We supply robots to builders of sack-filling lines, who fit them into their own machines.
We need a four-axis bag palletizing robot arm on its own stand, complete with its gripper.

1. Volume: 120 a year.
2. Payload: 100 kg, as two 50 kg sacks at once. Sacks are woven, hold powder or granules, and measure up to 800 x 500 x 140 mm.
3. Pick-up: sacks wait nose to tail, 900 mm from centre to centre, on 60 mm rollers at 100 mm pitch. Between the rollers, and out past the sacks' sides, 80 mm below the roller tops is free.
4. Reach: the centre of the pair goes out to 2,400 mm from the robot's upright axis. Pallet decks lie 150 mm above the floor, and stacks rise to 1,400 mm.
5. Swing: 300° in all. A quarter turn with full load at full reach takes 2 s at most.
6. Sacks stay level throughout and can be laid at any heading.
7. Placing repeats within 2 mm.
8. Floor fixings lie within 1,000 x 1,000 mm and take M20 anchors. The complete machine weighs 1,200 kg at most.
9. Supply: 400 V three-phase, with no more than 17.6 kW of drives, and air at 7 bar. Both come up from below, inside the stand.
10. The tool face follows ISO 9409-1-125-6-M10, because some customers fit their own tools.
11. If power or air fails, the arm holds its position and the sacks stay gripped.
12. If control is lost and an axis overruns, damage stays within parts that can be changed on site.
13. The halls are full of fertiliser and feed dust, so greased joints must be sealed.
14. The robot lifts off its stand for transport and can be set down on a flat floor.

**Design reasoning**

**What the arm really carries**

The payload is 100 kg, but a gripper for two sacks weighs about as much again. I estimate 103 kg for it and 37 kg for the wrist, so 240 kg hangs on the forearm's end. I limit the tool's acceleration to 10 m/s² in the controller, which roughly doubles the static forces.

**Lifting sacks from between rollers**

Suction cups leak on dusty woven cloth, and side clamps squeeze a loose sack out of shape. Tines can pass between the rollers and carry the sack from below. Each sack gets a pair of jaws with eight tines a side, at 100 mm pitch. The tines are 22 mm wide, in gaps of 40 mm. The two clamshells sit 900 mm apart, so all tines keep the rollers' pitch, with one place left out in the middle. Shut jaws leave 510 mm inside for the 500 mm sack.

A tine's tip swings 320 mm below the jaw shaft, while the sack rests 264 mm below it. The tips therefore need 56 mm of the 80 mm free depth.

Each jaw has a 63 mm cylinder on a 105 mm crank. At 6 bar it pulls 1,680 N, which gives 176 N m. A sack pushed sideways at 10 m/s² loads the jaw with 500 N x 0.194 m = 97 N m, and the weight and hold-down bring this to 172 N m. The margin on air alone is thin, so the cylinder also has an end lock for 2,140 N, or 225 N m. A guided 32 mm cylinder presses each sack down with 480 N.

**Keeping the sacks level**

A motor at the wrist pivot could hold the tool level, but it would carry 203 kg x 9.81 x 0.22 m = 438 N m all day and add its own weight at the worst place. Two parallelograms do it without a drive. A rear rod ties the turret to a triangle on the elbow axis, and a front rod ties the triangle to the wrist.

The rod pivots are set off the links' lines so that neither linkage comes near dead centre. The rear rod keeps at least 194 mm of lever from 40° back to 85° forward. The front rod keeps 169 mm from 15° up to 110° down. The rear rod bows by 120 mm to pass the lower arm's hub and head.

**Reach and the height of the stand**

The links are 1,200 and 1,100 mm, with the shoulder 252 mm ahead of the waist and the flange 220 mm ahead of the wrist. With the arms opened to 155° this gives 2,718 mm.

The shut tines hang 630 mm below the wrist pivot and dip 46 mm more as they open. To clear a finished 1,400 mm stack, the pivot must stand at 2,076 mm. At 2,400 mm reach it can rise 1,116 mm above the shoulder. The arm's own height puts the shoulder at 595 mm, so the stand must add at least 365. I make it 610 mm high, which puts the shoulder at 1,205 mm. Opening the tines above finished neighbours lets a sack fall by up to about 200 mm.

**Where the elbow motor sits**

A motor at the turret could drive the forearm through a crank and a third rod. That would take 68 kg of motor and reducer off the elbow, worth 68 x 9.81 x 1.2 = 800 N m at the shoulder. It would also add a crank, a rod and their bearings beside a linkage that already fills the left side. I put the drive on the elbow and let the shoulder carry it.

**Torque at each axis**

- **Shoulder:** at full stretch the tool end alone asks for 240 x 9.81 x 2.246 = 5,290 N m. With the links' own weight I estimate 7,620. A 48 N m motor through 203.52:1 at 80% gives 7,800. A balancer would relieve it, but isn't needed within the working reach.
- **Elbow:** 240 x 9.81 x 1.1 = 2,590 N m, and with the forearm and all that rides on it I allow 3,540. The reducer is rated at 3,770.
- **Waist:** I allow 2,000 kg m² at full reach, of which tool and sacks make 203 x 2.4² = 1,170. Speeding up at 2.5 rad/s² takes 5,000 N m, against a peak of 7,800.
- **Flange:** allowing 55 kg m², the same quarter turn takes about 138 N m, against 385 rated.

Cycloidal reducers carry the links on their own bearings. The motors total 17.6 kW, the whole allowance. Rated torque holds only to 1,500 rpm, so the controller slows shoulder and elbow when the load is far out.

**Iron below, aluminium above**

At 120 a year, sand casting suits the large hollow links. Die-casting tools would not pay for such sizes. The castings get 2° of draft and 4 mm of stock on machined faces.

Base, turret and triangle are ductile iron, for stiffness and for the stops' loads. Lower arm, forearm, wrist and rods are A356, heat-treated to T6. An iron lower arm would add some 500 N m at the shoulder, where only 180 are left. The stand is welded from box tube and plate. Pivot pins, stop pins and the wrist shaft are turned from 42CrMo4. Most flat parts are laser-cut.

**When an axis overruns**

Steel pins in polyurethane sleeves stand in the links' way: 36 mm at waist and shoulder, 25 mm at the elbow. They bend before the castings break, and an M12 thread in each head draws them out.

**Cables through the waist**

The waist motor stands beside the axis and drives a hollow reducer through a 22:86 gear pair. That leaves a 70 mm bore for cables and air, with a slack loop in the base to take the twist. A 42 mm conduit runs on through the lower arm and over the elbow, and is clamped on each link. Its tightest bend, 114 mm, is only 2.7 diameters. Before release the makers' limits for moving conduit, leads and hose must be set against it, and the loop widened if they ask for more.

**Assembly and service**

The turret is built upside down with its reducer and base, then set on the stand. Shoulder drive, lower arm, triangle, forearm and wrist follow, then the rods, the gripper and the cables. Motors lift out without opening the reducers' main joints. Grease nipples and outlets are reached from outside.

**Check against the brief**

1. Volume: processes chosen for 120 a year. Not costed.
2. Payload: not shown yet. Out to 2,400 mm the sums leave over 10% in hand at the shoulder, but only 6% at the elbow. At full stretch the shoulder keeps only 2%. The masses are estimates, so they must be worked out from the model and the sums repeated before a load test.
3. Pick-up: met, 56 mm of depth used.
4. Reach: met. At 2,400 mm the tines clear stacks up to 1,644 mm and still reach the pallet deck.
5. Swing: 340°, met. The quarter turn comes to 1.6 s, to be tested.
6. Level and heading: met, with half a turn each way at the flange.
7. Repeatability: to be tested. The encoders sit on the motors, so reducer play is not seen. A sack's fall of up to 200 mm can shift it further: the buyer must say whether the 2 mm apply to the tool or the sack.
8. Floor: 850 x 882 mm, with 22 mm holes, met. Mass is estimated at 1,000 to 1,080 kg, to be weighed.
9. Supply: met. The motors add up to 17.6 kW, and the sockets and the air inlet face down inside the stand.
10. Tool face: met, with a 160 mm pilot, an 80 mm recess, and six M10 threads and a 10 mm dowel hole on a 125 mm circle.
11. Power or air loss: spring brakes, latching valves and end locks are fitted. The brakes are chosen for twice the weight's torque, the locks for 225 N m against 172. Whether the brakes stop a moving arm within the 15 m/s² that the locks bear must be worked out, then tested with load.
12. Overrun: partly missed. Turning the flange has no stop, and the long gripper can touch the lower arm or base before the fold stop acts. Only the controller's zones prevent that. Past 155° the elbow's stretch ends on its inner pin, which stops the forearm at 17° above level: with the lower arm 85° forward that is 90 + 85 + 17 = 192° between the arms, and no links meet on the way. A full crash at the shoulder may also strain small corners of the turret past yield. A trailing stop must end the flange's turn, and the turret's corners must be thickened. Lower arm and base need bolt-on guards where the gripper strikes, and a calculation that its beams bend first.
13. Dust: lip seals and O-rings are fitted, but the bronze bushes of the jaws' cranks and trunnions have none. These need seals, or bushes that run without grease. To be tested.
14. Transport: lifting is missed. The base has no eye bolts, since most of the weight would lie above them and the shoulder's motor would stand in their slings' way. Fork pockets bolted to the base's sides must lift the robot instead; their size and fixing and the arm's pose, on the forks and on the floor, are to be worked out and the lift tested. Setting down isn't shown either: the arm must be drawn back, or the robot tips; with the plugs off, the sockets' housings end 3 mm above the base's feet.

The lower arm's neck below the elbow has the smallest fatigue margin and depends on the T6 temper, whose fatigue strength must still be set against the stress there. The gripper's frame is estimated to yield near 35 m/s² sideways. The jaws' end locks hold a sack only to about 15 m/s², so the 10 m/s² limit must stay in force. If control is lost it doesn't, and both sacks can fly out: the builders' fence must stop 100 kg at the speed the arm reaches when nothing holds its motors back.

The model below has none of these changes yet. Next:

1. Calculate and draw what points 2 and 11 to 14 lack.
2. Work out the blow on the fence and give it to the builders.
3. Set the conduit's bend and the lower arm's fatigue stress against their limits.

All three hold up the release.

design.py (build123d, millimetres) builds the pieces and their assembly, and ends with product, the parts list, where each made piece names the folder of its shop programs. Its other words: bodies: what moves as one, the first standing still; joins: how the copies of a body hold; joints: a tree, each at 0 in the pose drawn; stops: copies that meet at the end of a range; loops: pins that close a linkage; couples: gears, screws, belts and cables; cables: drawn only; order: each copy with the way it comes from, and how far; show: about six seconds of the product at work; stands: false if it is held, hung or bolted down; mounted: what a wall, door or bench holds; yearly: how many are made in a year; spec: the ratings, loads, sizes and flows of such a product; drives: what moves each axis; tools: tool points with their payload; unit: two parts of one bought reducer or screw. Part 1 of 5:

FILE: design.py
"""Four-axis bag palletizing robot on its stand, with a twin fork gripper.

Links are built with x forward, y to the robot's left and z up; round pieces lie along z.
"""
from collections import namedtuple
from functools import cache
from math import acos, atan2, cos, degrees, hypot, radians, sin, sqrt, tan

from build123d import *


Bolts = namedtuple("Bolts", "d count pcd length depth")  # a bolt circle: screw size and length, depth of its tapped holes
Reducer = namedtuple("Reducer", "od flange spigot body output behind ahead cord case_bolts output_bolts pilot dowel")
Servo = namedtuple("Servo", "square flange spigot spigot_h shaft shaft_l key body brake length cap bolts end_tap")
Stop = namedtuple("Stop", "d buffer out seat")  # a stop pin: its diameter and its buffer's, its length outside and inside its casting

# Axes
STAND_H = 610
TURRET_Z = 880                  # the waist reducer's flange, above the floor
SHOULDER = (252, 325)           # ahead of and above the turret's origin
LOWER_ARM = 1200
FOREARM = 1100
WRIST_OUT = 220
FRONT_PIVOT = (280, 250)        # from the elbow, and from the wrist pivot
REAR_PIVOT = (-400, 175)        # from the elbow, and from the shoulder
WAIST_POSE, LEAN, DIP, TOOL_POSE, JAW_OPEN = -90, 6, 36, 85, 52

# Shop sizes
DRAFT = 2
STOCK = 4                       # on the machined faces of castings
LEAD_IN = 1
EDGE_BREAK = 0.4                # on cut edges that a hand meets
TOOLING = 6.6                   # holes for the fixture's screws in the castings
PLAY = 0.04                     # on the diameter of a running fit
PILOT_PLAY = 0.03               # off the spigots of servos and reducer cases, which centre the input gears in H7 bores
SEAT_PLAY = 0.1                 # added to a seat over 100 across that centres no gear
PRESS = 0.04                    # interference of a pressed bush; twice this for a bearing's cup
SEAL_PRESS = 0.25               # oversize of a lip seal's rubber case
PITCH = {3: 0.5, 4: 0.7, 5: 0.8, 6: 1, 8: 1.25, 10: 1.5, 12: 1.75, 16: 2, 20: 2.5}
TAP_DRILL = {3: 2.5, 4: 3.3, 5: 4.2, 6: 5, 8: 6.8, 10: 8.5, 12: 10.2, 16: 14, 20: 17.5}
CLEAR = {3: 3.4, 4: 4.5, 5: 5.5, 6: 6.6, 8: 9, 10: 11, 12: 13.5, 16: 17.5, 20: 22}
CAP_HEAD = {3: (5.5, 2.5), 4: (7, 3), 5: (8.5, 4), 6: (10, 5), 8: (13, 6), 10: (16, 8), 12: (18, 10), 16: (24, 14)}  # ISO 4762: head, key

# Servos and cycloidal reducers, to catalogue sizes
BIG_SERVO = Servo(180, 20, 114.3, 3, 35, 79, (10, 3), 160, 210, 255, 112, Bolts(12, 4, 200, 40, 24), (12, 25))
SHOULDER_SERVO = Servo(180, 20, 114.3, 3, 42, 113, (12, 3), 190, 240, 285, 112, Bolts(12, 4, 200, 40, 24), (16, 32))
SMALL_SERVO = Servo(130, 12, 110, 5, 22, 58, (6, 2.5), 108, 150, 189, 104, Bolts(8, 4, 145, 30, 20), (5, 14))
RV320C = Reducer(440, 30, 370, 370, 310, 63, 85, 3, Bolts(12, 18, 410, 55, 28), Bolts(16, 12, 240, 55, 30), 0, (10, 24))
RV700N = Reducer(395, 30, 338, 348, 315, 65, 105, 3, Bolts(12, 24, 370, 55, 28), Bolts(16, 18, 224, 55, 30), 0, (10, 24))
RV320E = Reducer(325, 22, 272, 280, 245, 50, 75, 3, Bolts(12, 16, 302, 45, 26), Bolts(16, 12, 170, 55, 30), 130, (10, 24))
RV42N = Reducer(159, 18, 126, 133, 110, 30, 35, 2, Bolts(6, 16, 147, 30, 15), Bolts(10, 9, 80, 35, 20), 0, (6, 16))
SPIGOT_L = 20                   # how far a reducer's case is piloted
PILOT_L = 5
DOWEL_FLOAT = 1                 # each way along the radius, in the slot for an output's dowel
SHOULDER_SEAL, ELBOW_SEAL, WRIST_SEAL = (60, 80, 10), (55, 75, 10), (35, 50, 8)  # on the input gears
PASSAGE_STEP = 6                # the bore behind such a seal is so much smaller than its seat
HUB_RING, HEAD_RING, FLANGE_RING = (180, 3), (136, 3), (56, 3)  # O-rings on the reducers' output faces, inside the bolt circles
SEAL_WASHER = {16: (16.7, 24, 1.5), 12: (12.7, 18, 1.5), 5: (5.7, 9, 1)}  # under the input gears' screws
PORT_TAP, PORT_R = 10, 108      # M6 grease ports: thread length, and their radius beside a large servo
# The upright reducers are greased from above, and drain through their crank bores into a gutter under the output face and out at a plug.
WAIST_CRANKS, WRIST_CRANKS = Bolts(20, 3, 154, 0, 0), Bolts(10, 2, 40, 0, 0)  # the open part of these bores

# Hard stops. Past the controller's limit a link squeezes a buffer and then bends its pin, which is changed after a crash.
# The waist's 36 mm pin yields at 190 kN and shears at 460: it takes 3.7 kJ (full load, reach and speed).
# The shoulder's two stand further out and yield at 140 kN, or 30 kN m, a fifth over the drive's peak and the weight together; each takes 2.9 kJ in 21 mm.
# The forearm's two 25 mm pins stand in wells and yield at 48 kN, a third over the elbow drive's peak; each takes its 0.8 kJ in 17 mm.
MAIN_STOP, SHOULDER_STOP, ELBOW_STOP = Stop(36, 48, 48, 75), Stop(36, 48, 60, 63), Stop(25, 40, 62, 67)
STOP_HEAD, STOP_PULLER = (4, 4), (12, 20)  # the head's height and overhang; the thread that draws a bent pin out
STRIKER, STRIKER_BEVEL = (70, 40, 15), (14, 30)  # hardened plates where pins meet the lower arm; the bevel (width, angle) gives a pin room to bend
STRIKER_SCREWS, STRIKER_SINK, STRIKER_FLOOR, STRIKER_TAP = [(-23, 7), (23, 7)], 15, 6, 17

# Zeros. A setting pin passes through the reamed holes of two links when the waist points ahead, the lower arm stands
# upright or the forearm lies level; a key enters the notches of wrist and tool flange at the middle of the flange's range.
ZERO_D, ZERO_NOTCH = 8, (5, 12)  # the notches' depth and height
WAIST_ZERO, SHOULDER_ZERO_R, ELBOW_ZERO = (-261, 37), 211, (172, 108)

# Stand
TOP_PLATE, TOP_CORNER = (740, 640, 25), 15
LAND_Y, LAND_DEPTH = (128, 278), 2  # two lands for the base's feet, milled after welding
TOP_CHAMFER = LAND_DEPTH + EDGE_BREAK  # so that the lands' ends are broken too
TOP_HOLE = 420
TOP_TOOLING = [(x, y) for x in (-240, 240) for y in (-60, 60)]  # under the base
LEG, LEG_WALL, SPLAY = 80, 4, 10
LEG_X, LEG_Y = 325, 275         # middles of the legs under the top plate
RAIL_W, TOP_RAIL_H, LOW_RAIL_H, LOW_RAIL_Z = 60, 80, 120, 230
FOOT, FOOT_T, ANCHOR_X = 200, 15, 72  # the feet are shimmed level and grouted on site

# Base
BASE_FOOT = (690, 600, 70)      # length, width, corner
FOOT_PAD = (170, 335, 140, 272)  # x and y limits of a pad under the foot
FOOT_UNDER, FOOT_TOP, BOLT_SEAT = 6, 33, 30
BASE_BOLTS = [(sx * x, sy * y) for sx in (1, -1) for sy in (1, -1) for x, y in ((308, 175), (232, 248))]
BASE_DOWELS, BASE_DOWEL = [(255, 190), (-255, -190)], (12, 50, 20)  # a round and a diamond pin: diameter, length, depth in the stand
DIAMOND_SHANK = 10              # the diamond pin is pressed in up to its shoulder
BASE_SEAT = TURRET_Z - STAND_H - RV320C.ahead
BASE_H, BASE_DECK = 220, 30
BASE_CONE = [(294, 20), (250, 115, 400), (230, 185, 60), (228, BASE_H, 6)]
CELL_BOX = (-340, 95, 150)      # rear face, half width, top
CELL_Z, CELL_WINDOW, CELL_COVER = 90, (126, 72), (168, 104, 2)
CELL_SCREWS = [(sy * 75, sz * 43) for sy in (1, -1) for sz in (1, -1)]
STOP_POST, WAIST_STOP_X = (-322, 72), -286  # rear face, half width
STOP_WELL = (52, 8)             # the waist's pin stands in a well, so that it has length to bend
DRAIN_ANGLE, DRAIN_Z, DRAIN = -90, 199, (16, 1.5, 10)  # the plug that drains the trough round the reducer: thread, pitch, length
DRAIN_LEAD = 6                  # the cone's slope stands up to so far over a drain's mouth
GUTTER, GUTTER_HOLE = 4, 10     # under the waist reducer's crank bores: its depth, and the hole down to its drain
GREASE_DRAIN_ANGLE, GREASE_DRAIN_Z, GREASE_DRAIN_L, GREASE_DRAIN_RIB = 90, 169, 156, 36  # that drain is drilled along a rib
PLUG_Z, FLOOR_D, FLOOR_T = 42, 508, 6  # the floor lies so high that the sockets end above the feet
LEDGE_R, LEDGE = 256, (218, 116, 64)  # the floor's ledges: inner face, width, top
PLUG_SCREWS = [(sx * 36, sy * 234) for sx in (1, -1) for sy in (1, -1)]
LOOM_CLAMP, LOOM_Y, LOOM_RISE, LOOM_SCREWS = (80, 24, 88), 115, 54, [(50, 0), (-50, 0)]  # on the floor, between sockets and slack loop
LOOM_SPREAD, LOOM_FOOT = 1.2, 6  # the leads lie so much further apart in it than in the gland; its foot's thickness
SUPPLY_HOSE, SUPPLY_BORE = 12, 9
BASE_TOOLING = [(sx * x, sy * y) for sx in (1, -1) for sy in (1, -1) for x, y in ((322, 120), (140, 284))]
SLEEVE_D, SLEEVE_BORE, SLEEVE_COLLAR, COLLAR_H = 80, 70, 90, 10
SLEEVE_RING, SLEEVE_GROOVE, SLEEVE_RING_Z = (75, 3), (75.5, 4), 20  # its O-ring in the reducer's bore of 80.3
EARTH_AT = (-75, 0)             # under the deck

# Turret and waist gears
MODULE, PINION_TEETH, WHEEL_TEETH, BACKLASH = 3, 22, 86, 0.12
GEAR_CENTRES = MODULE * (PINION_TEETH + WHEEL_TEETH) / 2
WAIST_MOTOR_ANGLE, WAIST_MOTOR_Z, WAIST_MOTOR_ROOM = 235, 170, 244  # the square through which it is lifted out, with its eye
WAIST_MOTOR = (GEAR_CENTRES * cos(radians(WAIST_MOTOR_ANGLE)), GEAR_CENTRES * sin(radians(WAIST_MOTOR_ANGLE)))
MOTOR_BOSS, MOTOR_BOSS_CORNER = 184, 24
WHEEL_Z, WHEEL_W, WHEEL_WEB, WHEEL_BORE, WHEEL_RECESS = 92, 28, 16, 120, 220
WHEEL_BOLTS = Bolts(8, 6, 144, 30, 15)
PINION_L, PINION_W, PINION_HUB = 76, 32, 55
HUB_BEARING, HUB_BEARING_Z = (110, 140, 16), 128  # 61822
SLEEVE_SEAL, TURRET_TOP = (SLEEVE_D, 100, 12), 165
SLEEVE_CONE = (75.5, 6)         # opens this seal's lip, to DIN 3760: its small diameter and its length
CONDUIT_D = 42                  # NW36: its seven leads fill 44% of the bore
GLAND_H, GLAND_SCREWS = 16, [(0, 70), (0, -70)]  # the cable gland over the sleeve
LANES = [(CONDUIT_D, 0, 14), (13, -22, -10), (7, -11, -22), (17, 22, -10), (7, 11, -22)]  # diameter and place of each cable in the gland
LEADS = {"elbow power": (13, 0, -10), "air": (SUPPLY_HOSE, -10, 4), "wrist power": (9, 11, 4), "elbow encoder": (7, 1, 13),
         "wrist encoder": (7, 1, 3), "signals": (6, -12, -7), "valves": (6, 12, -7)}  # diameter and place of each lead in the conduit
MOTOR_RING, WAIST_VENT = (122, 3), (-112, 40, 146)  # the O-ring under the waist's servo, and the grease outlet
TURRET_DISC = [(244, -42), (250, -42, 4), (250, -10), (272, -2, 6), (272, 26, 6), (256, 34), (256, 100, 14), (156, 100, 8), (151, 144, 12), (94, 148, 6), (90, TURRET_TOP + STOCK, 4)]
CASE_BOSS_H = 40                # the ring that takes the waist reducer's screws
CASE_SEAT_Y = 20                # shoulder and elbow reducers' flange seats
HUB_Y, OUTPUT_Y = CASE_SEAT_Y + RV700N.ahead, CASE_SEAT_Y + RV320E.ahead  # their output faces
SHOULDER_MOTOR_Y, MOTOR_WALL, DRUM_R = -85, 35, 206
STOP_Y, STOP_R = 74, (48, 38)   # the stop pins' bosses: face, radii at root and face
SHOULDER_STOPS, STOP_LUG_Y = [(-268, 55), (227, -153)], -58  # from the shoulder axis; the back of their lugs
DRUM_GUSSET = [(106, 110, 14), (170, 110, 14), (170, 270, 14), (80, 270, 14)]  # ties the drum's back to the disc's hub
GUSSET_PAD, GUSSET_PAD_R, GUSSET_BLEND = (15, -20), 100, 10  # the hub widens round the gusset's foot, which is blended into it
REAR_HORN, REAR_HORN_T = [(-180, 70, 30), (-55, 70, 30)], 52  # its foot and thickness
DOG_X, DOG_W, DOG_Z = (228, 330), 32, -28  # the waist's stop dog, which hangs under the plinth: length, width, lower edge
GREASE_POCKETS, POCKET, POCKET_Z, PLINTH_X = (-75, -15), (34, 50, 22), 70, 335
RIM_TOOLING = [(264 * cos(radians(a)), 264 * sin(radians(a))) for a in (45, 75, 105, 135, 165, 195, 285, 315)]
RIM_FLAT, RIM_FLAT_Z = 12, (-2, 26)  # flats cast into the rim's slopes at both ends of these holes, for drill and screw head
GATE_FLAT = 270                 # where the sprue stood on the rim

# Rod pivots
LUG_Y, LUG_L, TRIANGLE_LUG_L, LUG_R = 148, 60, 85, 48
PIN_D, PIN_SEAT, COLLAR_D, COLLAR_L, PIN_TAP = 40, 50, 50, 14, 32
TAPER = (PIN_D, 68, 19)         # 32008
CUP_SEAT = TAPER[1] - 2 * PRESS
PIVOT_SEAL = (COLLAR_D, 68, 8)  # its lip points outward, and lifts to let the old grease out
SEAL_LEAD = (46.4, 4)           # the cone that opens this lip, to DIN 3760: its small diameter and its length
EYE_R, EYE_L, EYE_GAP, EYE_WEB, WEB_BORE = 50, 62, 3, 10, 60
LOCKNUT = (58, 9, 1.5)          # KM8: outside, width, pitch
CAP_T, CAP_H, CAP_DOME, CAP_SPIGOT, CAP_ROOM = 8, 18, 72, 2.5, (62, 11)
CAP_BOLTS = Bolts(6, 4, 84, 20, 15)
END_WASHER = (70, 8)
GREASE_WAY = (10, 4, 12)        # in the wrist shaft: bore, cross hole and its place
ROD_Y = LUG_Y + EYE_GAP + EYE_L / 2
FRONT_BAR, FRONT_TOOLING = (44, 40), [(110, 0), (FOREARM - 110, 0)]  # thick, deep
REAR_BOW, REAR_BAR, REAR_TOOLING = 120, (44, 92), [(110, 42), (LOWER_ARM - 110, 42)]
LUG_CORE = PIN_D - 2 * STOCK

# Lower arm: x along it, half depth
BEAM_Y = (92, 248)
BEAM_MID, BEAM_WALL, BEAM_CORNER = 148, 14, 24
BEAM_ROWS = [(0, 140), (250, 124), (600, 110), (960, 101)]
NECK_ROWS = [(*BEAM_ROWS[-1], BEAM_Y[1]), (1020, 101, BEAM_Y[1]), (1082, 101, 216), (LOWER_ARM, 118, 216)]  # toward the head it narrows to this y
NECK_WALL, NECK_X = 30, 1000    # the walls thicken to this by here
NECK_WAY, NECK_WAY_Z = [(NECK_X - 10, 182, 214), (1040, 182, 204), (1082, 174, 190), (LOWER_ARM - 70, 174, 190)], 50  # from there to the head only the neutral layer is cored: x, y0, y1; half width
HUB_R, HEAD_R, COVER_Y, HEAD_COVER_Y, COVER_T = 174, 123, 252, 220, 3
CASE_ROOM, ARM_WASHER = 182, (17, 28, 2.5)  # the radius left free for the shoulder reducer's case; ISO 7092 M16
ARM_WEB, HUB_MOUTH, HEAD_MOUTH, HUB_RELIEF, HEAD_RELIEF = 30, 130, 101, 84, 44
ARM_TOOLING = [(x, z) for x in (0, LOWER_ARM) for z in (-24, 24)]
HUB_COVER, HEAD_COVER = Bolts(6, 6, 290, 16, 15), Bolts(6, 6, 220, 16, 15)
HUB_COVER_D, HEAD_COVER_D, GROMMET_HOLE = 312, 236, 80
SIDE_SLOT, CABLE_SLOT = (690, 120, 44), (880, 150, 56)  # place, length, width
ARM_CLAMP = (1000, 0)           # the conduit's clamp beyond that slot
RING_BEARING, RING_Y = (240, 300, 25), 107  # crossed rollers RB24025
RING_SHOULDER, RING_ROOM = 254, (180, BEAM_MID)  # the triangle's room: radius, y
NIP = 0.4                       # each ring stands so far proud of its seat, and its retainer bears on it alone
SHOULDER_STRIKE = (215, 122, 130)  # the seats of the shoulder's strikers, on the front and the rear wall
STRIKE_PAD, STRIKE_BRIDGE = (96, 34, 172), (110, 236, 150)  # behind them: a pad's length, thickness and edge (y); the bridge from pad to pad, x0, x1, y
FOLD_WALL = (850, 128)          # under the fold stop's dog the right wall is thick, from this x and up to this y
FOLD_ANGLE, FOLD_Y, FOLD_DOG = 24, 70, 50  # the angle between the arms at which the forearm's outer buffer meets its striker; that striker's y; its dog's thickness
NOSE_D = 202                    # the head's end, which passes the inner retainer and bears on the reducer

# Triangle
TRIANGLE_R, TRIANGLE_Y, TRIANGLE_MID = 170, 58, 73
RETAINER, INNER_RETAINER, RETAINER_T = (336, 282), (RING_SHOULDER, NOSE_D + 1), 11  # outside, bore
RETAINER_BOLTS, INNER_BOLTS, RETAINER_FLOOR = Bolts(6, 16, 318, 20, 17), Bolts(6, 16, 222, 20, 17), 4.5
ELBOW_DOG = (218, -119, 24)     # the lug that stops the forearm's way down: distance, angle, radius; the front arm stops its way up
REAR_RIB, REAR_RIB_Y, REAR_RIB_EDGE = [(-80, 128, 38), (REAR_PIVOT[0], 179, 35)], 128, 20  # on the rear arm's left, above the lower arm's way
LUG_PAD = (150, 54, 105)        # the conduit clamp's pad behind the front lug: angle, distance, y
TRIANGLE_TOOLING = [(share * FRONT_PIVOT[0], share * FRONT_PIVOT[1]) for share in (0.54, 0.76)] + [(-215, 55), (-290, 105)]

# Forearm: x along it, y0, y1, z0, z1
FORE_ROWS = [(0, -58, 18, -146, 150), (140, -58, 32, -120, 141), (280, -58, 45, -95, 128), (420, -57, 50, -76, 117), (560, -56, 50, -64, 106),
             (700, -53, 49, -57, 94), (840, -50, 47, -54, 79), (970, -47, 45, -52, 65), (FOREARM, -44, 44, -50, 53)]
FORE_WALL, FORE_CORNER, ROOT_R, ELBOW_MOTOR_Y, ELBOW_WALL = 9, 22, 170, -66, 33
ELBOW_MOTOR_BOLTS = BIG_SERVO.bolts._replace(depth=23)  # their holes stay blind in this wall, which shuts in the reducer's grease
TIP_R, TIP_Y, TIP_WEB = 62, 48, 18
FORE_SLOTS, FORE_SLOT_Z = [(380, 130, 60), (830, 110, 44)], 12
FORE_LEFT_WALL = [18, 18, 18, 16, 11, 14, 18, 18, 18]  # at each row: thick where these slots and the stop pins' wells pierce it
FORE_TOOLING = [(x + way * 25, FORE_SLOT_Z) for x, _, _ in FORE_SLOTS for way in (1, -1)]
CLAMP_PAD, CLAMP_Y = (650, 5), -68
ELBOW_STOPS = [(214, 24), (282, -30)]  # the pins that meet the triangle and the lower arm
ELBOW_STOP_Y, ELBOW_STOP_R, ELBOW_WELL = 24, 29, (44, 24)  # their wells' floor, their pillars' radius, the wells' diameter and height
ELBOW_ZERO_Y, ELBOW_ZERO_L = 42, 31

# Wrist
CUP_R, CUP_WALL, NECK_R = 118, 13, 88
WRIST_MOTOR_Z, WRIST_SEAT_Z = -27, -112
CUP_RIM = (80, 0.22, 0.45)      # its height on the axis, and its slopes forward and to the left
HORN_ROWS = [(0, 88, 108, 192, 248), (60, 88, 128, 166, 274), (125, 88, 142, 168, 284), (185, 89, 144, 202, 296), (FRONT_PIVOT[1], 94, 144, 244, 316)]  # z, y0, y1, x0, x1
HORN_FLAT, HORN_BLEND = 84, 18  # the cup's core has a flat at this y, so that the horn runs down to the floor at its full thickness
CHEEK_Y, CHEEK_R = (52, 100), 78
WRIST_PORT_Z = -76
BRACKET_Y, BRACKET_SCREWS = -122, [(95, 10), (135, 10)]
FLANGE_D, FLANGE_RECESS = 160, (80, 8)  # ISO 9409-1-125-6-M10
FLANGE_L, FLANGE_RIM = 36, 4
FLANGE_SUMP, FLANGE_DRAIN_ANGLE, FLANGE_DRAIN_Z = (50, 12), 240, -8  # under the wrist reducer's crank bores
TOOL_BOLTS = Bolts(10, 6, 125, 35, 22)

# Gripper: x across the tine rows, y along them, z = 0 at the wrist reducer's output
TOOL_PLATE, TOOL_RECESS, TOOL_BORE, TOOL_SCREW_Y = (250, 230, 20), 3, 40, (95, 40)
PROFILE_W, PROFILE_H, CORE_PITCH = 30, 60, 30  # 30 x 60 profile, slot 8
LONG_BEAM, LONG_X = 1200, 110
CROSS_BEAM, CLAM_Y, CROSS_Y = 700, 450, 95
LONG_Z = TOOL_RECESS - FLANGE_L - TOOL_PLATE[2] - PROFILE_H / 2
CROSS_Z = LONG_Z - PROFILE_H
BLOCK_H, BLOCK_FOOT, BLOCK_HOLES = 36.5, 15, 105  # UCP205
JAW_X, JAW_Z = 230, CROSS_Z - PROFILE_H / 2 - BLOCK_H
SHAFT_D, SHAFT_END, LEVER_Y, LEVER_T, LEVER_HUB = 25, 22, 200, 20, 36
LOCK_D, LOCK_SCREWS = 47, Bolts(6, 8, 34.5, 18, 0)  # locking assembly 22 x 47
TINES, TINE_PITCH, TINE_T, TINE_W, TINE_TIP, TINE_BEND = 8, 100, 10, 22, 14, 20
TINE_X, TINE_TOP, TINE_LOW, TINE_REACH = 35, -82, -274, 200
BAR, BAR_Z, BAR_L = (8, 30), (-97, -195), (TINES - 1) * TINE_PITCH + 30
LEVER_DEPTHS = (27, 12)         # under the upper and the lower screw
STROKE, BORE, CYLINDER_CAP, TRUNNION_D, CLEVIS_PIN = 85, 63, 75, 25, 16
CRANK, CRANK_OPEN = 105, 43     # it leans inward by this angle when the jaw is open, and stands square to the rod when it is shut
CYLINDER_Z = CRANK * cos(radians(CRANK_OPEN))  # above the jaw shaft
TRUNNION_BLOCK, TRUNNION_Y, TRUNNION_BUSH = (40, 64), 46, (28, 20)
TRUNNION_X = CROSS_BEAM / 2 + TRUNNION_BLOCK[0] / 2
TRUNNION_RISE = JAW_Z + CYLINDER_Z - CROSS_Z
BRACKET_T, BRACKET_LEG, BRACKET_AHEAD, BRACKET_BACK = 4, 62, 44, 60
BRACKET_SIDE_SCREWS, BRACKET_FRONT_SCREW_X = [(-22, 45), (38, 15)], 40
MOUNT_PLATE, PRESS_PLATE, PRESS_LIP, PRESS_STROKE = (250, 60, 8), (170, 480, 2), 30, 100
GUIDE_BODY = (112, 48, 130)
GUIDE_SCREWS = [(sx * 22, sy * 15) for sx in (1, -1) for sy in (1, -1)]
ISLAND_Y, MANIFOLD, DUMP_PORT = 200, (170, 60, 26), (19, 16)  # the dump valve's port in the manifold's end
END_CAP_T = 4
END_CAP_PEG, END_CAP_BLADE = 8, 2.4  # the pegs' length, and the flat one's thickness


def rounded_wire(plane, corners):
    """A closed wire through corners (u, v) or (u, v, radius)."""
    points = [plane.from_local_coords(c[:2]) for c in corners]
    turns = []
    for k, (corner, p) in enumerate(zip(corners, points)):
        if len(corner) < 3:
            turns.append((p, None, p))
            continue
        a, b = (points[k - 1] - p).normalized(), (points[(k + 1) % len(points)] - p).normalized()
        half = acos(a.dot(b)) / 2
        turns.append((p + a * (corner[2] / tan(half)), p + (a + b).normalized() * (corner[2] / sin(half) - corner[2]), p + b * (corner[2] / tan(half))))
    edges = []
    for (start, middle, end), following in zip(turns, turns[1:] + turns[:1]):
        if middle is not None:
            edges.append(Edge.make_three_point_arc(start, middle, end))
        if (following[0] - end).length > 1e-6:
            edges.append(Edge.make_line(end, following[0]))
    return Wire(edges)


def outline(plane, *corners):
    return Face(rounded_wire(plane, corners))


def side(y):
    """The upright plane at y, with x and z as its own axes; its normal is -y."""
    return Plane((0, y, 0), (1, 0, 0), (0, -1, 0))


def half(*corners):
    """Half section (radius, z) of a piece that is round about z."""
    return outline(Plane.XZ, *corners)


def barrel(at, *corners):
    """A solid that is round about an axis along y through at = (x, z), from its half section (radius, y)."""
    return Solid.revolve(outline(Plane((at[0], 0, at[1])), *corners), 360, Axis((at[0], 0, at[1]), (0, 1, 0)))


def lean(height):
    return abs(height) * tan(radians(DRAFT))


def boss(at, radius, y0, mid, y1, edge=5):
    """A cast boss along y, widest at the parting mid."""
    return barrel(at, (0, y0), (radius - lean(mid - y0), y0, edge), (radius, mid), (radius - lean(y1 - mid), y1, edge), (0, y1))


def hull(plane, discs, less=0):
    """The wire round discs (u, v, radius), which are listed anticlockwise."""
    ways = [atan2(b[1] - a[1], b[0] - a[0]) - acos((a[2] - b[2]) / hypot(b[0] - a[0], b[1] - a[1])) for a, b in zip(discs, discs[1:] + discs[:1])]
    on = lambda disc, way: plane.from_local_coords((disc[0] + (disc[2] - less) * cos(way), disc[1] + (disc[2] - less) * sin(way)))
    edges = []
    for k, disc in enumerate(discs):
        middle = ways[k - 1] + (ways[k] - ways[k - 1]) % radians(360) / 2
        edges += [Edge.make_three_point_arc(on(disc, ways[k - 1]), on(disc, middle), on(disc, ways[k])), Edge.make_line(on(disc, ways[k]), on(discs[(k + 1) % len(discs)], ways[k]))]
    return Wire(edges)


def slab(discs, y0, mid, y1, edge=0):
    """A cast plate round discs (x, z, radius), with draft both ways from the parting mid and rounded edges."""
    plate = Solid.make_loft([hull(side(y), discs, lean(y - mid)) for y in sorted({y0, mid, y1})], ruled=True)
    rims = [e for e in plate.edges() if e.bounding_box().size.Y < 0.01 and abs(e.center().Y - mid) > 0.01]
    return plate.fillet(edge, rims) if edge else plate


def blend(part, radius):
    """Fillets the corners where the last feature meets the rest of a casting."""
    fillet(part.edges(Select.NEW), radius)


def slot(place, length, width):
    return [(place - (length - width) / 2, 0, width / 2), (place + (length - width) / 2, 0, width / 2)]


def section(plane, y0, mid, y1, v0, v1, corner):
    """A cast section on a plane whose first axis is y: a rounded oblong with draft both ways from mid."""
    a, b = lean(mid - y0), lean(y1 - mid)
    return outline(plane, (y0, v0 + a, corner), (mid, v0), (y1, v0 + b, corner), (y1, v1 - b, corner), (mid, v1), (y0, v1 - a, corner))


def across(x):
    return Plane((x, 0, 0), (0, 1, 0), (1, 0, 0))


def level(z):
    """The level plane at z, with y and x as its own axes."""
    return Plane((0, 0, z), (0, 1, 0), (0, 0, -1))


def left(y, at=(0, 0)):
    """Lays z along +y, at y on the axis through at = (x, z)."""
    return Pos(at[0], y, at[1]) * Rot(-90, 0, 0)


def right(y, at=(0, 0)):
    return Pos(at[0], y, at[1]) * Rot(90, 0, 0)


def down(z, at=(0, 0)):
    return Pos(*at, z) * Rot(180, 0, 0)


def rear(x, at=(0, 0)):
    """Lays z along -x, with its own x along -y and its own y up."""
    return Location(Plane((x, *at), (0, -1, 0), (-1, 0, 0)))


def circle_of(bolts):
    """The places of a bolt circle, half a pitch off the x axis."""
    return [(bolts.pcd / 2 * cos(a), bolts.pcd / 2 * sin(a)) for a in (radians(360 * (k + 0.5) / bolts.count) for k in range(bolts.count))]


def spots(frame, places):
    return [frame * Pos(*p) for p in (circle_of(places) if isinstance(places, Bolts) else places)]


def polar(radius, angle):
    return radius * cos(radians(angle)), radius * sin(radians(angle))


def cut_down(*corners):
    return Solid.revolve(half((0, corners[0][1]), *corners, *([(0, corners[-1][1])] if corners[-1][0] else [])), 360, Axis.Z)


def drill_depth(d, depth):
    return depth + round(2 * PITCH[d] + 0.4)


def blind(d, depth):
    """A drilled hole from z = 0 down, with the drill's point."""
    return cut_down((d / 2, 0), (d / 2, -depth), (0, -depth - d / 2 / tan(radians(59))))


def tapped(d, depth):
    """A blind tapped hole from z = 0 down."""
    core, deep = TAP_DRILL[d] / 2, drill_depth(d, depth)
    return cut_down((d / 2, 0), (d / 2, -depth), (core, -depth), (core, -deep), (0, -deep - core / tan(radians(59))))


def bored(*steps, above=STOCK + 2):
    """A stepped bore (diameter, depth) from z = 0 down, with a lead-in at its mouth."""
    corners, top = [(steps[0][0] / 2 + LEAD_IN, above), (steps[0][0] / 2 + LEAD_IN, 0)], LEAD_IN
    for d, depth in steps:
        corners += [(d / 2, -top), (d / 2, -depth)]
        top = depth
    return cut_down(*corners)


def plain(d, depth, above=0):
    """A plain hole or spot face from z = 0 down; above clears what stands over it."""
    return cut_down((d / 2, above), (d / 2, -depth))


def grease_port(depth):
    """An M6 thread from z = 0 down, drilled on into the gears' room."""
    return cut_down((3, 2), (3, -PORT_TAP), (TAP_DRILL[6] / 2, -PORT_TAP), (TAP_DRILL[6] / 2, -depth))


def ring_groove(bore, cord):
    """Half section of a face groove from z = 0 up, which squeezes its O-ring by a fifth."""
    return [(bore / 2, 0), (bore / 2, 0.8 * cord), (bore / 2 + 1.3 * cord, 0.8 * cord), (bore / 2 + 1.3 * cord, 0)]


def face_groove(bore, cord):
    """An O-ring's groove from z = 0 down."""
    return Solid.revolve(half(*[(r, -z) for r, z in ring_groove(bore, cord)]), 360, Axis.Z)


def dowel_seat(face, reducer):
    """On an output face: the dowel that clocks a link lies on the bolt circle, between two screws."""
    return face * Pos(X=reducer.output_bolts.pcd / 2)


def dowel_hole(reducer):
    """Its diameter and depth."""
    return reducer.dowel[0], reducer.dowel[1] / 2 + 2


def dowel_slot_outline(reducer, less=0):
    """It lies along the radius, so that the pilot alone centres a link and the dowel only clocks it."""
    width = reducer.dowel[0] + PLAY - 2 * less
    with BuildSketch() as way:
        SlotOverall(width + 2 * DOWEL_FLOAT, width)
    return way.sketch.face()


def dowel_slot(face, reducer):
    return dowel_seat(face, reducer) * Solid.extrude(dowel_slot_outline(reducer), (0, 0, -dowel_hole(reducer)[1]))


def notch_outline(radius):
    """The cutter's room for a zero notch in a rim at +x, on z = 0."""
    with BuildSketch() as notch:
        with Locations((radius - ZERO_NOTCH[0] + 10, 0)):
            SlotOverall(20, ZERO_D)
    return notch.sketch.face()


def zero_notch(radius):
    return Solid.extrude(notch_outline(radius), (0, 0, -ZERO_NOTCH[1]))


def tooling(places):
    """Holes right through a casting along y."""
    return [left(400, at) * plain(TOOLING, 800) for at in places]


def hexagon(across_flats, z=0):
    return outline(Plane.XY.offset(z), *[(across_flats / sqrt(3) * cos(radians(a)), across_flats / sqrt(3) * sin(radians(a))) for a in range(0, 360, 60)])


def oblong(plane, u, v, corner=0, at=(0, 0)):
    return outline(plane, *[(at[0] + su * u / 2, at[1] + sv * v / 2, *([corner] if corner else [])) for su, sv in ((1, 1), (-1, 1), (-1, -1), (1, -1))])


CUT = Mode.SUBTRACT
HERE = Location()


# Base

@cache
def base_body():
    """The base's outside as cast."""
    length, width, corner = BASE_FOOT
    x0, x1, y0, y1 = FOOT_PAD
    with BuildPart() as body:
        extrude(oblong(Plane.XY.offset(FOOT_UNDER), length, width, corner), FOOT_TOP - FOOT_UNDER, taper=DRAFT)
        fillet(body.edges().group_by(Axis.Z)[-1], 6)
        revolve(half((0, 20), *BASE_CONE, (200, BASE_H, 6), (196, BASE_SEAT + PILOT_L, 4), (0, BASE_SEAT + PILOT_L)), Axis.Z)
        blend(body, 8)
        for x, wide, top in ((CELL_BOX[0] - STOCK, *CELL_BOX[1:]), (*STOP_POST, BASE_H + STOCK)):
            with BuildPart(mode=Mode.PRIVATE) as box:
                loft([outline(Plane.XY.offset(z), (x + e / 2, wide - e, 10), (x + e / 2, e - wide, 10), (-212 - e, e - wide, 10), (-212 - e, wide - e, 10)) for z, e in ((20, 0), (top, lean(top - 20)))], ruled=True)
                fillet(box.edges().group_by(Axis.Z)[-1], 4)
            add(box.part)
            blend(body, 6)
        for sx in (1, -1):
            for sy in (1, -1):
                pad = outline(Plane.XY.offset(FOOT_UNDER), *[(sx * x, sy * y, r) for x, y, r in ((x0, y1, 15), (x1, y1, 45), (x1, y0, 15), (x0 + 75, y0, 15), (x0, y1 - 55, 15))])
                extrude(pad, FOOT_UNDER + STOCK, dir=(0, 0, -1), taper=2 * DRAFT)
    return body.part


@cache
def base_room():
    """The base's core, with its prints below and above; it gives the cables' way through the deck a bell mouth."""
    deck, neck = BASE_SEAT - BASE_DECK - 3, SLEEVE_BORE / 2 - STOCK
    with BuildPart() as room:
        revolve(half((0, -60), (258, -60), (262, FOOT_UNDER), (262, 24, 8), (268, 44, 12), (235, 113, 200), (223, deck + 16, 10), (175, deck + 16, 8), (160, deck, 8),
                     (SLEEVE_BORE / 2 + 1, deck, 14), (SLEEVE_BORE / 2, deck + 16), (neck, deck + 19), (neck - 3, BASE_H + 10), (0, BASE_H + 10)), Axis.Z)
        extrude(oblong(across(CELL_BOX[0] + 14), CELL_WINDOW[0] + 8, CELL_WINDOW[1] + 6, 8, (0, CELL_Z)), -CELL_BOX[0] - 14 - 218)
        extrude(oblong(across(WAIST_STOP_X + 30), 2 * STOP_POST[1] - 40, 94, 8, (0, BASE_H - 73)), -WAIST_STOP_X - 30 - 218)  # the post is hollow up to the stop pin's wall
        for angle in range(30, 360, 60):
            rib = Plane((0, 0, 0), (cos(radians(angle)), sin(radians(angle)), 0), (sin(radians(angle)), -cos(radians(angle)), 0))
            extrude(outline(rib, (280, PLUG_Z + 6), (236, 200), (150, 200), (150, deck - 2), (254, PLUG_Z + 6)), 6, both=True, mode=CUT)
        extrude(oblong(Plane(Rot(Z=GREASE_DRAIN_ANGLE) * Location(across(140))), GREASE_DRAIN_RIB, 50, 12, (0, deck + 26)), 100, mode=CUT)
        for way in (1, -1):
            extrude(oblong(Plane.XY.offset(PLUG_Z - STOCK), LEDGE[1], 70, 8, (0, way * (LEDGE[0] + 35))), LEDGE[2] - PLUG_Z + STOCK, mode=CUT)
    return room.part


CARRIER_SEAT = (RV320C.output + SEAT_PLAY, PILOT_L), (SLEEVE_COLLAR + 1, PILOT_L + COLLAR_H)
EARTH_SEAT = down(BASE_SEAT - BASE_DECK, EARTH_AT)
WAIST_STOP = Pos(WAIST_STOP_X, 0, BASE_H - STOP_WELL[1])
DRAIN_PORT = Rot(Z=DRAIN_ANGLE) * Pos(BASE_CONE[2][0], 0, DRAIN_Z) * Rot(Y=90)
GREASE_DRAIN = Rot(Z=GREASE_DRAIN_ANGLE) * Pos(BASE_CONE[2][0] + 4, 0, GREASE_DRAIN_Z) * Rot(Y=90)
DRAINS = [(DRAIN_PORT, 36), (GREASE_DRAIN, GREASE_DRAIN_L)]
GUTTER_OUTLET = Pos(*polar(WAIST_CRANKS.pcd / 2 + 4, GREASE_DRAIN_ANGLE), BASE_SEAT - GUTTER)
GUTTER_DROP = BASE_SEAT - GUTTER - GREASE_DRAIN_Z
GUTTER_RINGS = MOTOR_RING, HUB_RING  # inside and outside it


def make_base():
    with BuildPart() as base:
        add(base_body())
        add(base_room(), mode=CUT)
        split(bisect_by=Plane.XY)
        with Locations((0, 0, BASE_SEAT + PILOT_L)):
            add(bored(*CARRIER_SEAT, (SLEEVE_BORE, 50)), mode=CUT)
        with Locations(spots(down(BASE_SEAT - BASE_DECK), RV320C.output_bolts)):
            add([plain(28, 0, above=8), plain(CLEAR[16], BASE_DECK)], mode=CUT)
        with Locations(EARTH_SEAT):
            add([plain(28, 0, above=8), tapped(6, 12)], mode=CUT)
        with Locations(spots(Pos(Z=BOLT_SEAT), BASE_BOLTS)):
            add([plain(40, 0, above=8), plain(CLEAR[20], BOLT_SEAT)], mode=CUT)
        with Locations(spots(Pos(Z=FOOT_TOP), BASE_TOOLING)):
            add(plain(TOOLING, FOOT_TOP), mode=CUT)
        with Locations([down(0, at) for at in BASE_DOWELS]):
            add(bored((BASE_DOWEL[0], FOOT_TOP)), mode=CUT)
        add(dowel_slot(Pos(Z=BASE_SEAT), RV320C), mode=CUT)
        revolve(oblong(Plane.XZ, WAIST_CRANKS.d, 2 * GUTTER, at=(WAIST_CRANKS.pcd / 2, BASE_SEAT)), Axis.Z, mode=CUT)
        add([GUTTER_OUTLET * blind(GUTTER_HOLE, GUTTER_DROP), *(Pos(Z=BASE_SEAT) * face_groove(*size) for size in GUTTER_RINGS)], mode=CUT)
        for port, length in DRAINS:
            with Locations(port):
                add([plain(DRAIN[0], DRAIN[2] + 4, above=DRAIN_LEAD), blind(DRAIN[0] - DRAIN[1], length)], mode=CUT)
        with Locations(down(PLUG_Z)):
            add(plain(2 * LEDGE_R, 0, above=STOCK + 1), mode=CUT)
        with Locations(spots(down(PLUG_Z), PLUG_SCREWS)):
            add(tapped(6, 12), mode=CUT)
        extrude(oblong(Plane.XY.offset(BASE_H), 200, 200, at=(-280, 0)), 10, mode=CUT)
        with Locations(WAIST_STOP):
            add([plain(STOP_WELL[0], 0, above=STOP_WELL[1]), bored((MAIN_STOP.d, MAIN_STOP.seat))], mode=CUT)
        add(Pos(*WAIST_ZERO, BASE_H) * blind(ZERO_D, 16), mode=CUT)
        extrude(oblong(across(CELL_BOX[0]), 240, 200, at=(0, FOOT_TOP + 103)), -10, mode=CUT)
        extrude(oblong(across(CELL_BOX[0]), *CELL_WINDOW, 12, (0, CELL_Z)), 16, mode=CUT)
        with Locations(spots(rear(CELL_BOX[0], (0, CELL_Z)), CELL_SCREWS)):
            add(tapped(6, 14), mode=CUT)
    return base.part


# Turret

REAR_LUG = (SHOULDER[0] + REAR_PIVOT[0], SHOULDER[1] + REAR_PIVOT[1])
STOPS = [(SHOULDER[0] + x, SHOULDER[1] + z) for x, z in SHOULDER_STOPS]
DATUM_PAD = (SHOULDER[0], REAR_LUG[1] + LUG_R - 20)
DATUM_Z = REAR_LUG[1] + LUG_R - 3  # flats on pad and lug, on which the turret stands when upside down
HORN_MID = LUG_Y - LUG_L / 2
HUB_STEPS = [(HUB_BEARING[1] + SEAT_PLAY / 2, HUB_BEARING[2] + 2), (HUB_BEARING[1] - 12, HUB_BEARING[2] + 5), (SLEEVE_SEAL[1], TURRET_TOP - HUB_BEARING_Z)]
GREASE_PORTS = [Pos(PLINTH_X - POCKET[2], y, POCKET_Z) * Rot(Y=90) for y in GREASE_POCKETS]
SHOULDER_PORTS = [right(SHOULDER_MOTOR_Y, (SHOULDER[0], SHOULDER[1] + way * PORT_R)) for way in (-1, 1)]  # inlet, outlet
GLAND_SEAT = Pos(Z=TURRET_TOP + STOCK) * Rot(Z=WAIST_MOTOR_ANGLE)
WAIST_FLANGE = Pos(*WAIST_MOTOR, WAIST_MOTOR_Z) * Rot(Z=WAIST_MOTOR_ANGLE)


@cache
def turret_body():
    """Disc, shoulder drum, motor boss and rear horn as cast; it parts at y = 0."""
    face, seat = SHOULDER_MOTOR_Y - STOCK, CASE_SEAT_Y + STOCK
    with BuildPart() as gusset:
        with Locations(GUSSET_PAD):
            add(cut_down((GUSSET_PAD_R, TURRET_TOP + STOCK, 8), (GUSSET_PAD_R + 4, 147, 12), (GUSSET_PAD_R + 18, 143, 6), (GUSSET_PAD_R + 22, 60)))
        add(slab(DRUM_GUSSET, -50, 0, 15, 12))
        blend(gusset, GUSSET_BLEND)
    with BuildPart() as body:
        revolve(half((0, -42), *TURRET_DISC[1:], (0, TURRET_TOP + STOCK)), Axis.Z)
        add(Pos(WAIST_STOP_X, 0, 40) * plain(STOP_WELL[0], 60), mode=CUT)  # the waist's stop pin is drawn through this notch
        with Locations([down(RIM_FLAT_Z[0], at) for at in RIM_TOOLING] + spots(Pos(Z=RIM_FLAT_Z[1]), RIM_TOOLING)):
            add(cut_down((RIM_FLAT / 2 + 1, RIM_FLAT), (RIM_FLAT / 2, 0)), mode=CUT)
        add(barrel(SHOULDER, (0, face), (124, face, 5), (128, face + 10, 8), (DRUM_R - 2, -46, 25), (DRUM_R, 0), (DRUM_R - 1, seat, 4), (0, seat)))
        loft([section(level(z), y0, 0, y1, 140, front, 12) for z, y0, y1, front in ((8, -70, 30, 262), (32, -128, 50, PLINTH_X), (100, -128, 50, PLINTH_X), (114, -124, 17, PLINTH_X + 1), (134, -112, 16, PLINTH_X + 3), (200, -50, 15, PLINTH_X + 30))], ruled=True)
        motor = Plane((*WAIST_MOTOR, 0), (*WAIST_MOTOR, 0), (0, 0, 1))
        loft([oblong(motor.offset(z), w, w, MOTOR_BOSS_CORNER) for z, w in ((12, MOTOR_BOSS + 2), (WAIST_MOTOR_Z + STOCK, MOTOR_BOSS))], ruled=True)
        add(slab([(x, z, 12) for x, z in ((DOG_X[0] + 12, DOG_Z + 12), (DOG_X[1] - 12, DOG_Z + 12), (DOG_X[1] - 12, 30), (DOG_X[0] + 12, 30))], -DOG_W / 2, 0, DOG_W / 2, 3))
        add(slab([(SHOULDER[0], SHOULDER[1] + DRUM_R - 28, 34), (*DATUM_PAD, 20)], -20, 0, 14, 4))
        add(gusset.part)
        for stop, (x, z) in zip(STOPS, SHOULDER_STOPS):
            add(slab([(*stop, STOP_R[0] + 6), (SHOULDER[0] + 0.4 * x, SHOULDER[1] + 0.4 * z, 115)], STOP_LUG_Y, 0, 17, 4))
            add(barrel(stop, (0, 13), (STOP_R[0], 13), (STOP_R[1], STOP_Y + STOCK, 3), (0, STOP_Y + STOCK)))
            blend(body, 3)
        extrude(oblong(Plane(WAIST_FLANGE).offset(80), WAIST_MOTOR_ROOM, WAIST_MOTOR_ROOM), 250, mode=CUT)
        add(slab([*REAR_HORN, (REAR_LUG[0] + 8, REAR_LUG[1] - 6, 34), (REAR_LUG[0] - 10, REAR_LUG[1] - 6, 33)], HORN_MID - REAR_HORN_T / 2, HORN_MID, HORN_MID + REAR_HORN_T / 2, 8))
        blend(body, 3)
        add(slab([(-175, 85, 30), (-150, 290, 30), (-325, 290, 22), (-325, 262, 21)], HORN_MID - 12, HORN_MID, HORN_MID + 12, 6))
        add(boss(REAR_LUG, LUG_R, LUG_Y - LUG_L - STOCK, HORN_MID, LUG_Y + STOCK))
        blend(body, 4)
    return body.part

@cache
def turret_rooms():
    """The cores of the waist, the shoulder drum, the grease nipples' pockets and the lug, with their prints."""
    spigot = RV320C.spigot / 2 - STOCK
    with BuildPart() as waist:
        revolve(half((0, -110), (222, -100), (228, -42), (226, -STOCK, 3), (spigot, -STOCK), (spigot, SPIGOT_L - 2), (spigot + 7, SPIGOT_L + 2), (spigot + 7, CASE_BOSS_H, 4), (217, CASE_BOSS_H, 6), (221, 16, 6), (240, 16, 6), (240, 79, 10), (140, 88, 5), (138, HUB_BEARING_Z - 2, 3),
                     (HUB_BEARING[1] / 2 - STOCK, HUB_BEARING_Z - 2), (HUB_BEARING[1] / 2 - STOCK, 142), (SLEEVE_SEAL[1] / 2 - STOCK, 144), (SLEEVE_SEAL[1] / 2 - STOCK, 205), (0, 208)), Axis.Z)
        with Locations(WAIST_MOTOR):
            add(cut_down((52, 205), (52, 136), (74, 130, 8), (74, 60)))
        extrude(outline(across(162), (-108, 50, 12), (30, 50, 12), (30, 92, 10), (-4, 122, 10), (-22, 126, 6), (-24, 142, 6), (-72, 142, 12), (-108, 100, 12)), 134, dir=(1, 0, 0))
        extrude(oblong(across(228), 100, 32, 10, (-22, 44)), 52)
    inner, seat, passage = SHOULDER_MOTOR_Y + MOTOR_WALL, RV700N.spigot / 2 - STOCK, passage_d(SHOULDER_SEAL) / 2 - STOCK
    drum = barrel(SHOULDER, (0, -140), (passage - 2, -140), (passage, inner), (seat - 3, inner, 10), (seat, 0), (seat - 3, 80), (0, 80))  # as cast, 4.5 clear of the turning carrier
    with BuildPart() as pockets:
        for y in GREASE_POCKETS:
            extrude(oblong(across(PLINTH_X - POCKET[2]), *POCKET[:2], 8, (y, POCKET_Z)), 40, taper=-DRAFT)
    return waist.part, drum, pockets.part, lug_core(REAR_LUG, LUG_L)


def lug_core(at, length):
    return boss(at, LUG_CORE / 2, LUG_Y - length - 35, LUG_Y - length / 2, LUG_Y + 35, 2)


def motor_seat(servo, seal):
    """Spigot bore and seal seat of a servo, from its flange down."""
    return (servo.spigot, servo.spigot_h + 2), (seal[1], servo.spigot_h + 4 + seal[2])


def passage_d(seal):
    """The bore between an input seal and its reducer; it is cut with the reducer's pilot, and centres the servo's."""
    return seal[1] - PASSAGE_STEP


def case_seat(reducer, depth=SPIGOT_L):
    return reducer.spigot, depth + 2


WAIST_PILOT = (BIG_SERVO.spigot, 6)
SHOULDER_ZERO = (SHOULDER[0], SHOULDER[1] + SHOULDER_ZERO_R)


def make_turret():
    with BuildPart() as turret:
        add(turret_body())
        add(list(turret_rooms()), mode=CUT)
        with Locations(down(0)):
            add([plain(RV320C.od + 6, 0, above=8), bored(case_seat(RV320C))], mode=CUT)
        with Locations(spots(down(0), RV320C.case_bolts)):
            add(tapped(12, RV320C.case_bolts.depth), mode=CUT)
        with Locations(down(HUB_BEARING_Z - 2)):
            add(bored(*HUB_STEPS), mode=CUT)
        extrude(oblong(Plane(WAIST_FLANGE), 200, 200), 10, mode=CUT)
        with Locations(WAIST_FLANGE):
            add([bored(WAIST_PILOT), face_groove(*MOTOR_RING)], mode=CUT)
        with Locations(spots(WAIST_FLANGE, BIG_SERVO.bolts)):
            add(tapped(12, BIG_SERVO.bolts.depth), mode=CUT)
        case, flange = left(CASE_SEAT_Y, SHOULDER), right(SHOULDER_MOTOR_Y, SHOULDER)
        with Locations(case):
            add([plain(2 * DRUM_R + 4, 0, above=8), bored(case_seat(RV700N))], mode=CUT)
        with Locations(spots(case, RV700N.case_bolts)):
            add(tapped(12, RV700N.case_bolts.depth), mode=CUT)
        with Locations(flange):
            add([plain(260, 0, above=8), bored(*motor_seat(SHOULDER_SERVO, SHOULDER_SEAL), (passage_d(SHOULDER_SEAL), MOTOR_WALL + 2))], mode=CUT)
        with Locations(spots(flange, SHOULDER_SERVO.bolts)):
            add(tapped(12, SHOULDER_SERVO.bolts.depth), mode=CUT)
        with Locations([left(STOP_Y, stop) for stop in STOPS]):
            add([plain(2 * STOP_R[1] + 6, 0, above=8), bored((SHOULDER_STOP.d, SHOULDER_STOP.seat))], mode=CUT)
        add([Pos(*WAIST_ZERO, 40) * plain(ZERO_D, 60), left(20, SHOULDER_ZERO) * plain(ZERO_D, 45)], mode=CUT)
        add(lug_cuts(REAR_LUG, LUG_L), mode=CUT)
        with Locations(spots(GLAND_SEAT, GLAND_SCREWS)):
            add(tapped(6, 12), mode=CUT)
        with Locations(*GREASE_PORTS, *SHOULDER_PORTS, Pos(*WAIST_VENT)):
            add(grease_port(38), mode=CUT)
        with Locations(spots(Pos(Z=40), RIM_TOOLING)):
            add(plain(TOOLING, 60), mode=CUT)
        split(bisect_by=Plane.XY.offset(DATUM_Z), keep=Keep.BOTTOM)
        add(left(GATE_FLAT) * plain(120, 0, above=8), mode=CUT)
    return turret.part


def lug_cuts(at, length):
    """Both faces and the bore of a lug that carries a pivot pin."""
    return [left(LUG_Y, at) * plain(2 * LUG_R + 10, 0, above=8), left(LUG_Y, at) * bored((PIN_D, length + 1)), right(LUG_Y - length, at) * plain(2 * LUG_R + 10, 0, above=8)]


# Lower arm

HEAD = (LOWER_ARM, 0)
ARM_ENDS = [((0, 0), HUB_R, HUB_Y, RV700N.output_bolts, COVER_Y, HUB_COVER), (HEAD, HEAD_R, OUTPUT_Y, RV320E.output_bolts, HEAD_COVER_Y, HEAD_COVER)]
HUB_SEAT, HEAD_PILOT, JOURNAL, WASHER_SEAT = RV700N.output + SEAT_PLAY, RV320E.pilot - SEAT_PLAY, RING_BEARING[0] - PILOT_PLAY, 30
JOURNAL_Y = (RING_Y + NIP, RING_Y + RING_BEARING[2])
ARM_FACES = [(right(HUB_Y), RV700N, HUB_RING), (right(OUTPUT_Y, HEAD), RV320E, HEAD_RING)]  # where the reducers' outputs bear
ARM_PLUGS = [left(y + ARM_WEB - 7, at) for at, y in zip(ARM_TOOLING, (HUB_Y, HUB_Y, OUTPUT_Y, OUTPUT_Y))]  # they shut the fixture's holes
# The strikers' seats: z points at the pin, y along it toward its head
SHOULDER_STRIKERS = [Pos(*SHOULDER_STRIKE[:2]) * Rot(Y=turn) * Pos(Z=SHOULDER_STRIKE[2]) for turn in (0, 180)]
FOLD_STRIKER = Pos(LOWER_ARM, FOLD_Y) * Rot(Y=180 - FOLD_ANGLE - degrees(atan2(*ELBOW_STOPS[1][::-1]))) * Pos(hypot(*ELBOW_STOPS[1]), 0, -ELBOW_STOP.buffer / 2 - STRIKER[2])


def pad(length, z0, z1, corner):
    """The discs of a pad about x = 0."""
    x = length / 2 - corner
    return [(-x, z0 + corner, corner), (x, z0 + corner, corner), (x, z1 - corner, corner), (-x, z1 - corner, corner)]


@cache
def lower_arm_body():
    with BuildPart() as body:
        loft([section(across(x), BEAM_Y[0], BEAM_MID, BEAM_Y[1], -deep, deep, BEAM_CORNER) for x, deep in BEAM_ROWS])
        loft([section(across(x), BEAM_Y[0], BEAM_MID, y, -deep, deep, BEAM_CORNER) for x, deep, y in NECK_ROWS], ruled=True)
        add(barrel(HEAD, (0, 60), (RING_ROOM[0] + 6, 60), (RING_ROOM[0], RING_ROOM[1], 16), (0, RING_ROOM[1])), mode=CUT)
        add(boss((0, 0), HUB_R, OUTPUT_Y - PILOT_L - STOCK, BEAM_MID, COVER_Y + STOCK, 12))
        blend(body, 10)
        add(barrel((0, 0), (0, 60), (CASE_ROOM + 14, 60), (CASE_ROOM, HUB_Y - PILOT_L - STOCK, 4), (0, HUB_Y - PILOT_L - STOCK)), mode=CUT)
        nose, journal, end = NOSE_D / 2 + STOCK, RING_BEARING[0] / 2 + STOCK, OUTPUT_Y - PILOT_L - STOCK
        add(barrel(HEAD, (0, end), (nose, end), (nose + 1, RING_Y - STOCK), (journal, RING_Y - STOCK), (journal + 1, JOURNAL_Y[1] - STOCK), (RING_SHOULDER / 2, JOURNAL_Y[1] - STOCK), (RING_SHOULDER / 2 + 1, BEAM_MID),
                   (HEAD_R, BEAM_MID + 12), (HEAD_R - 2, HEAD_COVER_Y + STOCK, 4), (0, HEAD_COVER_Y + STOCK)))
        for at, r, y in (((0, 0), HUB_RELIEF, HUB_Y), (HEAD, HEAD_RELIEF, OUTPUT_Y)):
            add(barrel(at, (0, y - 15), (r + 2, y - 15), (r, y + 2, 4), (0, y + 2)), mode=CUT)
        add(FOLD_STRIKER * slab(pad(STRIKER[0] + 2, -FOLD_DOG, STOCK + 1, 6), -STRIKER[1] / 2, 28, 28, 3))
        blend(body, 2)
        y = SHOULDER_STRIKE[1]
        for seat in SHOULDER_STRIKERS:
            add(seat * slab(pad(STRIKER[0] + 12, -STRIKE_PAD[1], STOCK + 1, 6), BEAM_Y[0] - 4 - y, BEAM_MID - y, BEAM_MID + 10 - y, 3))
    return body.part
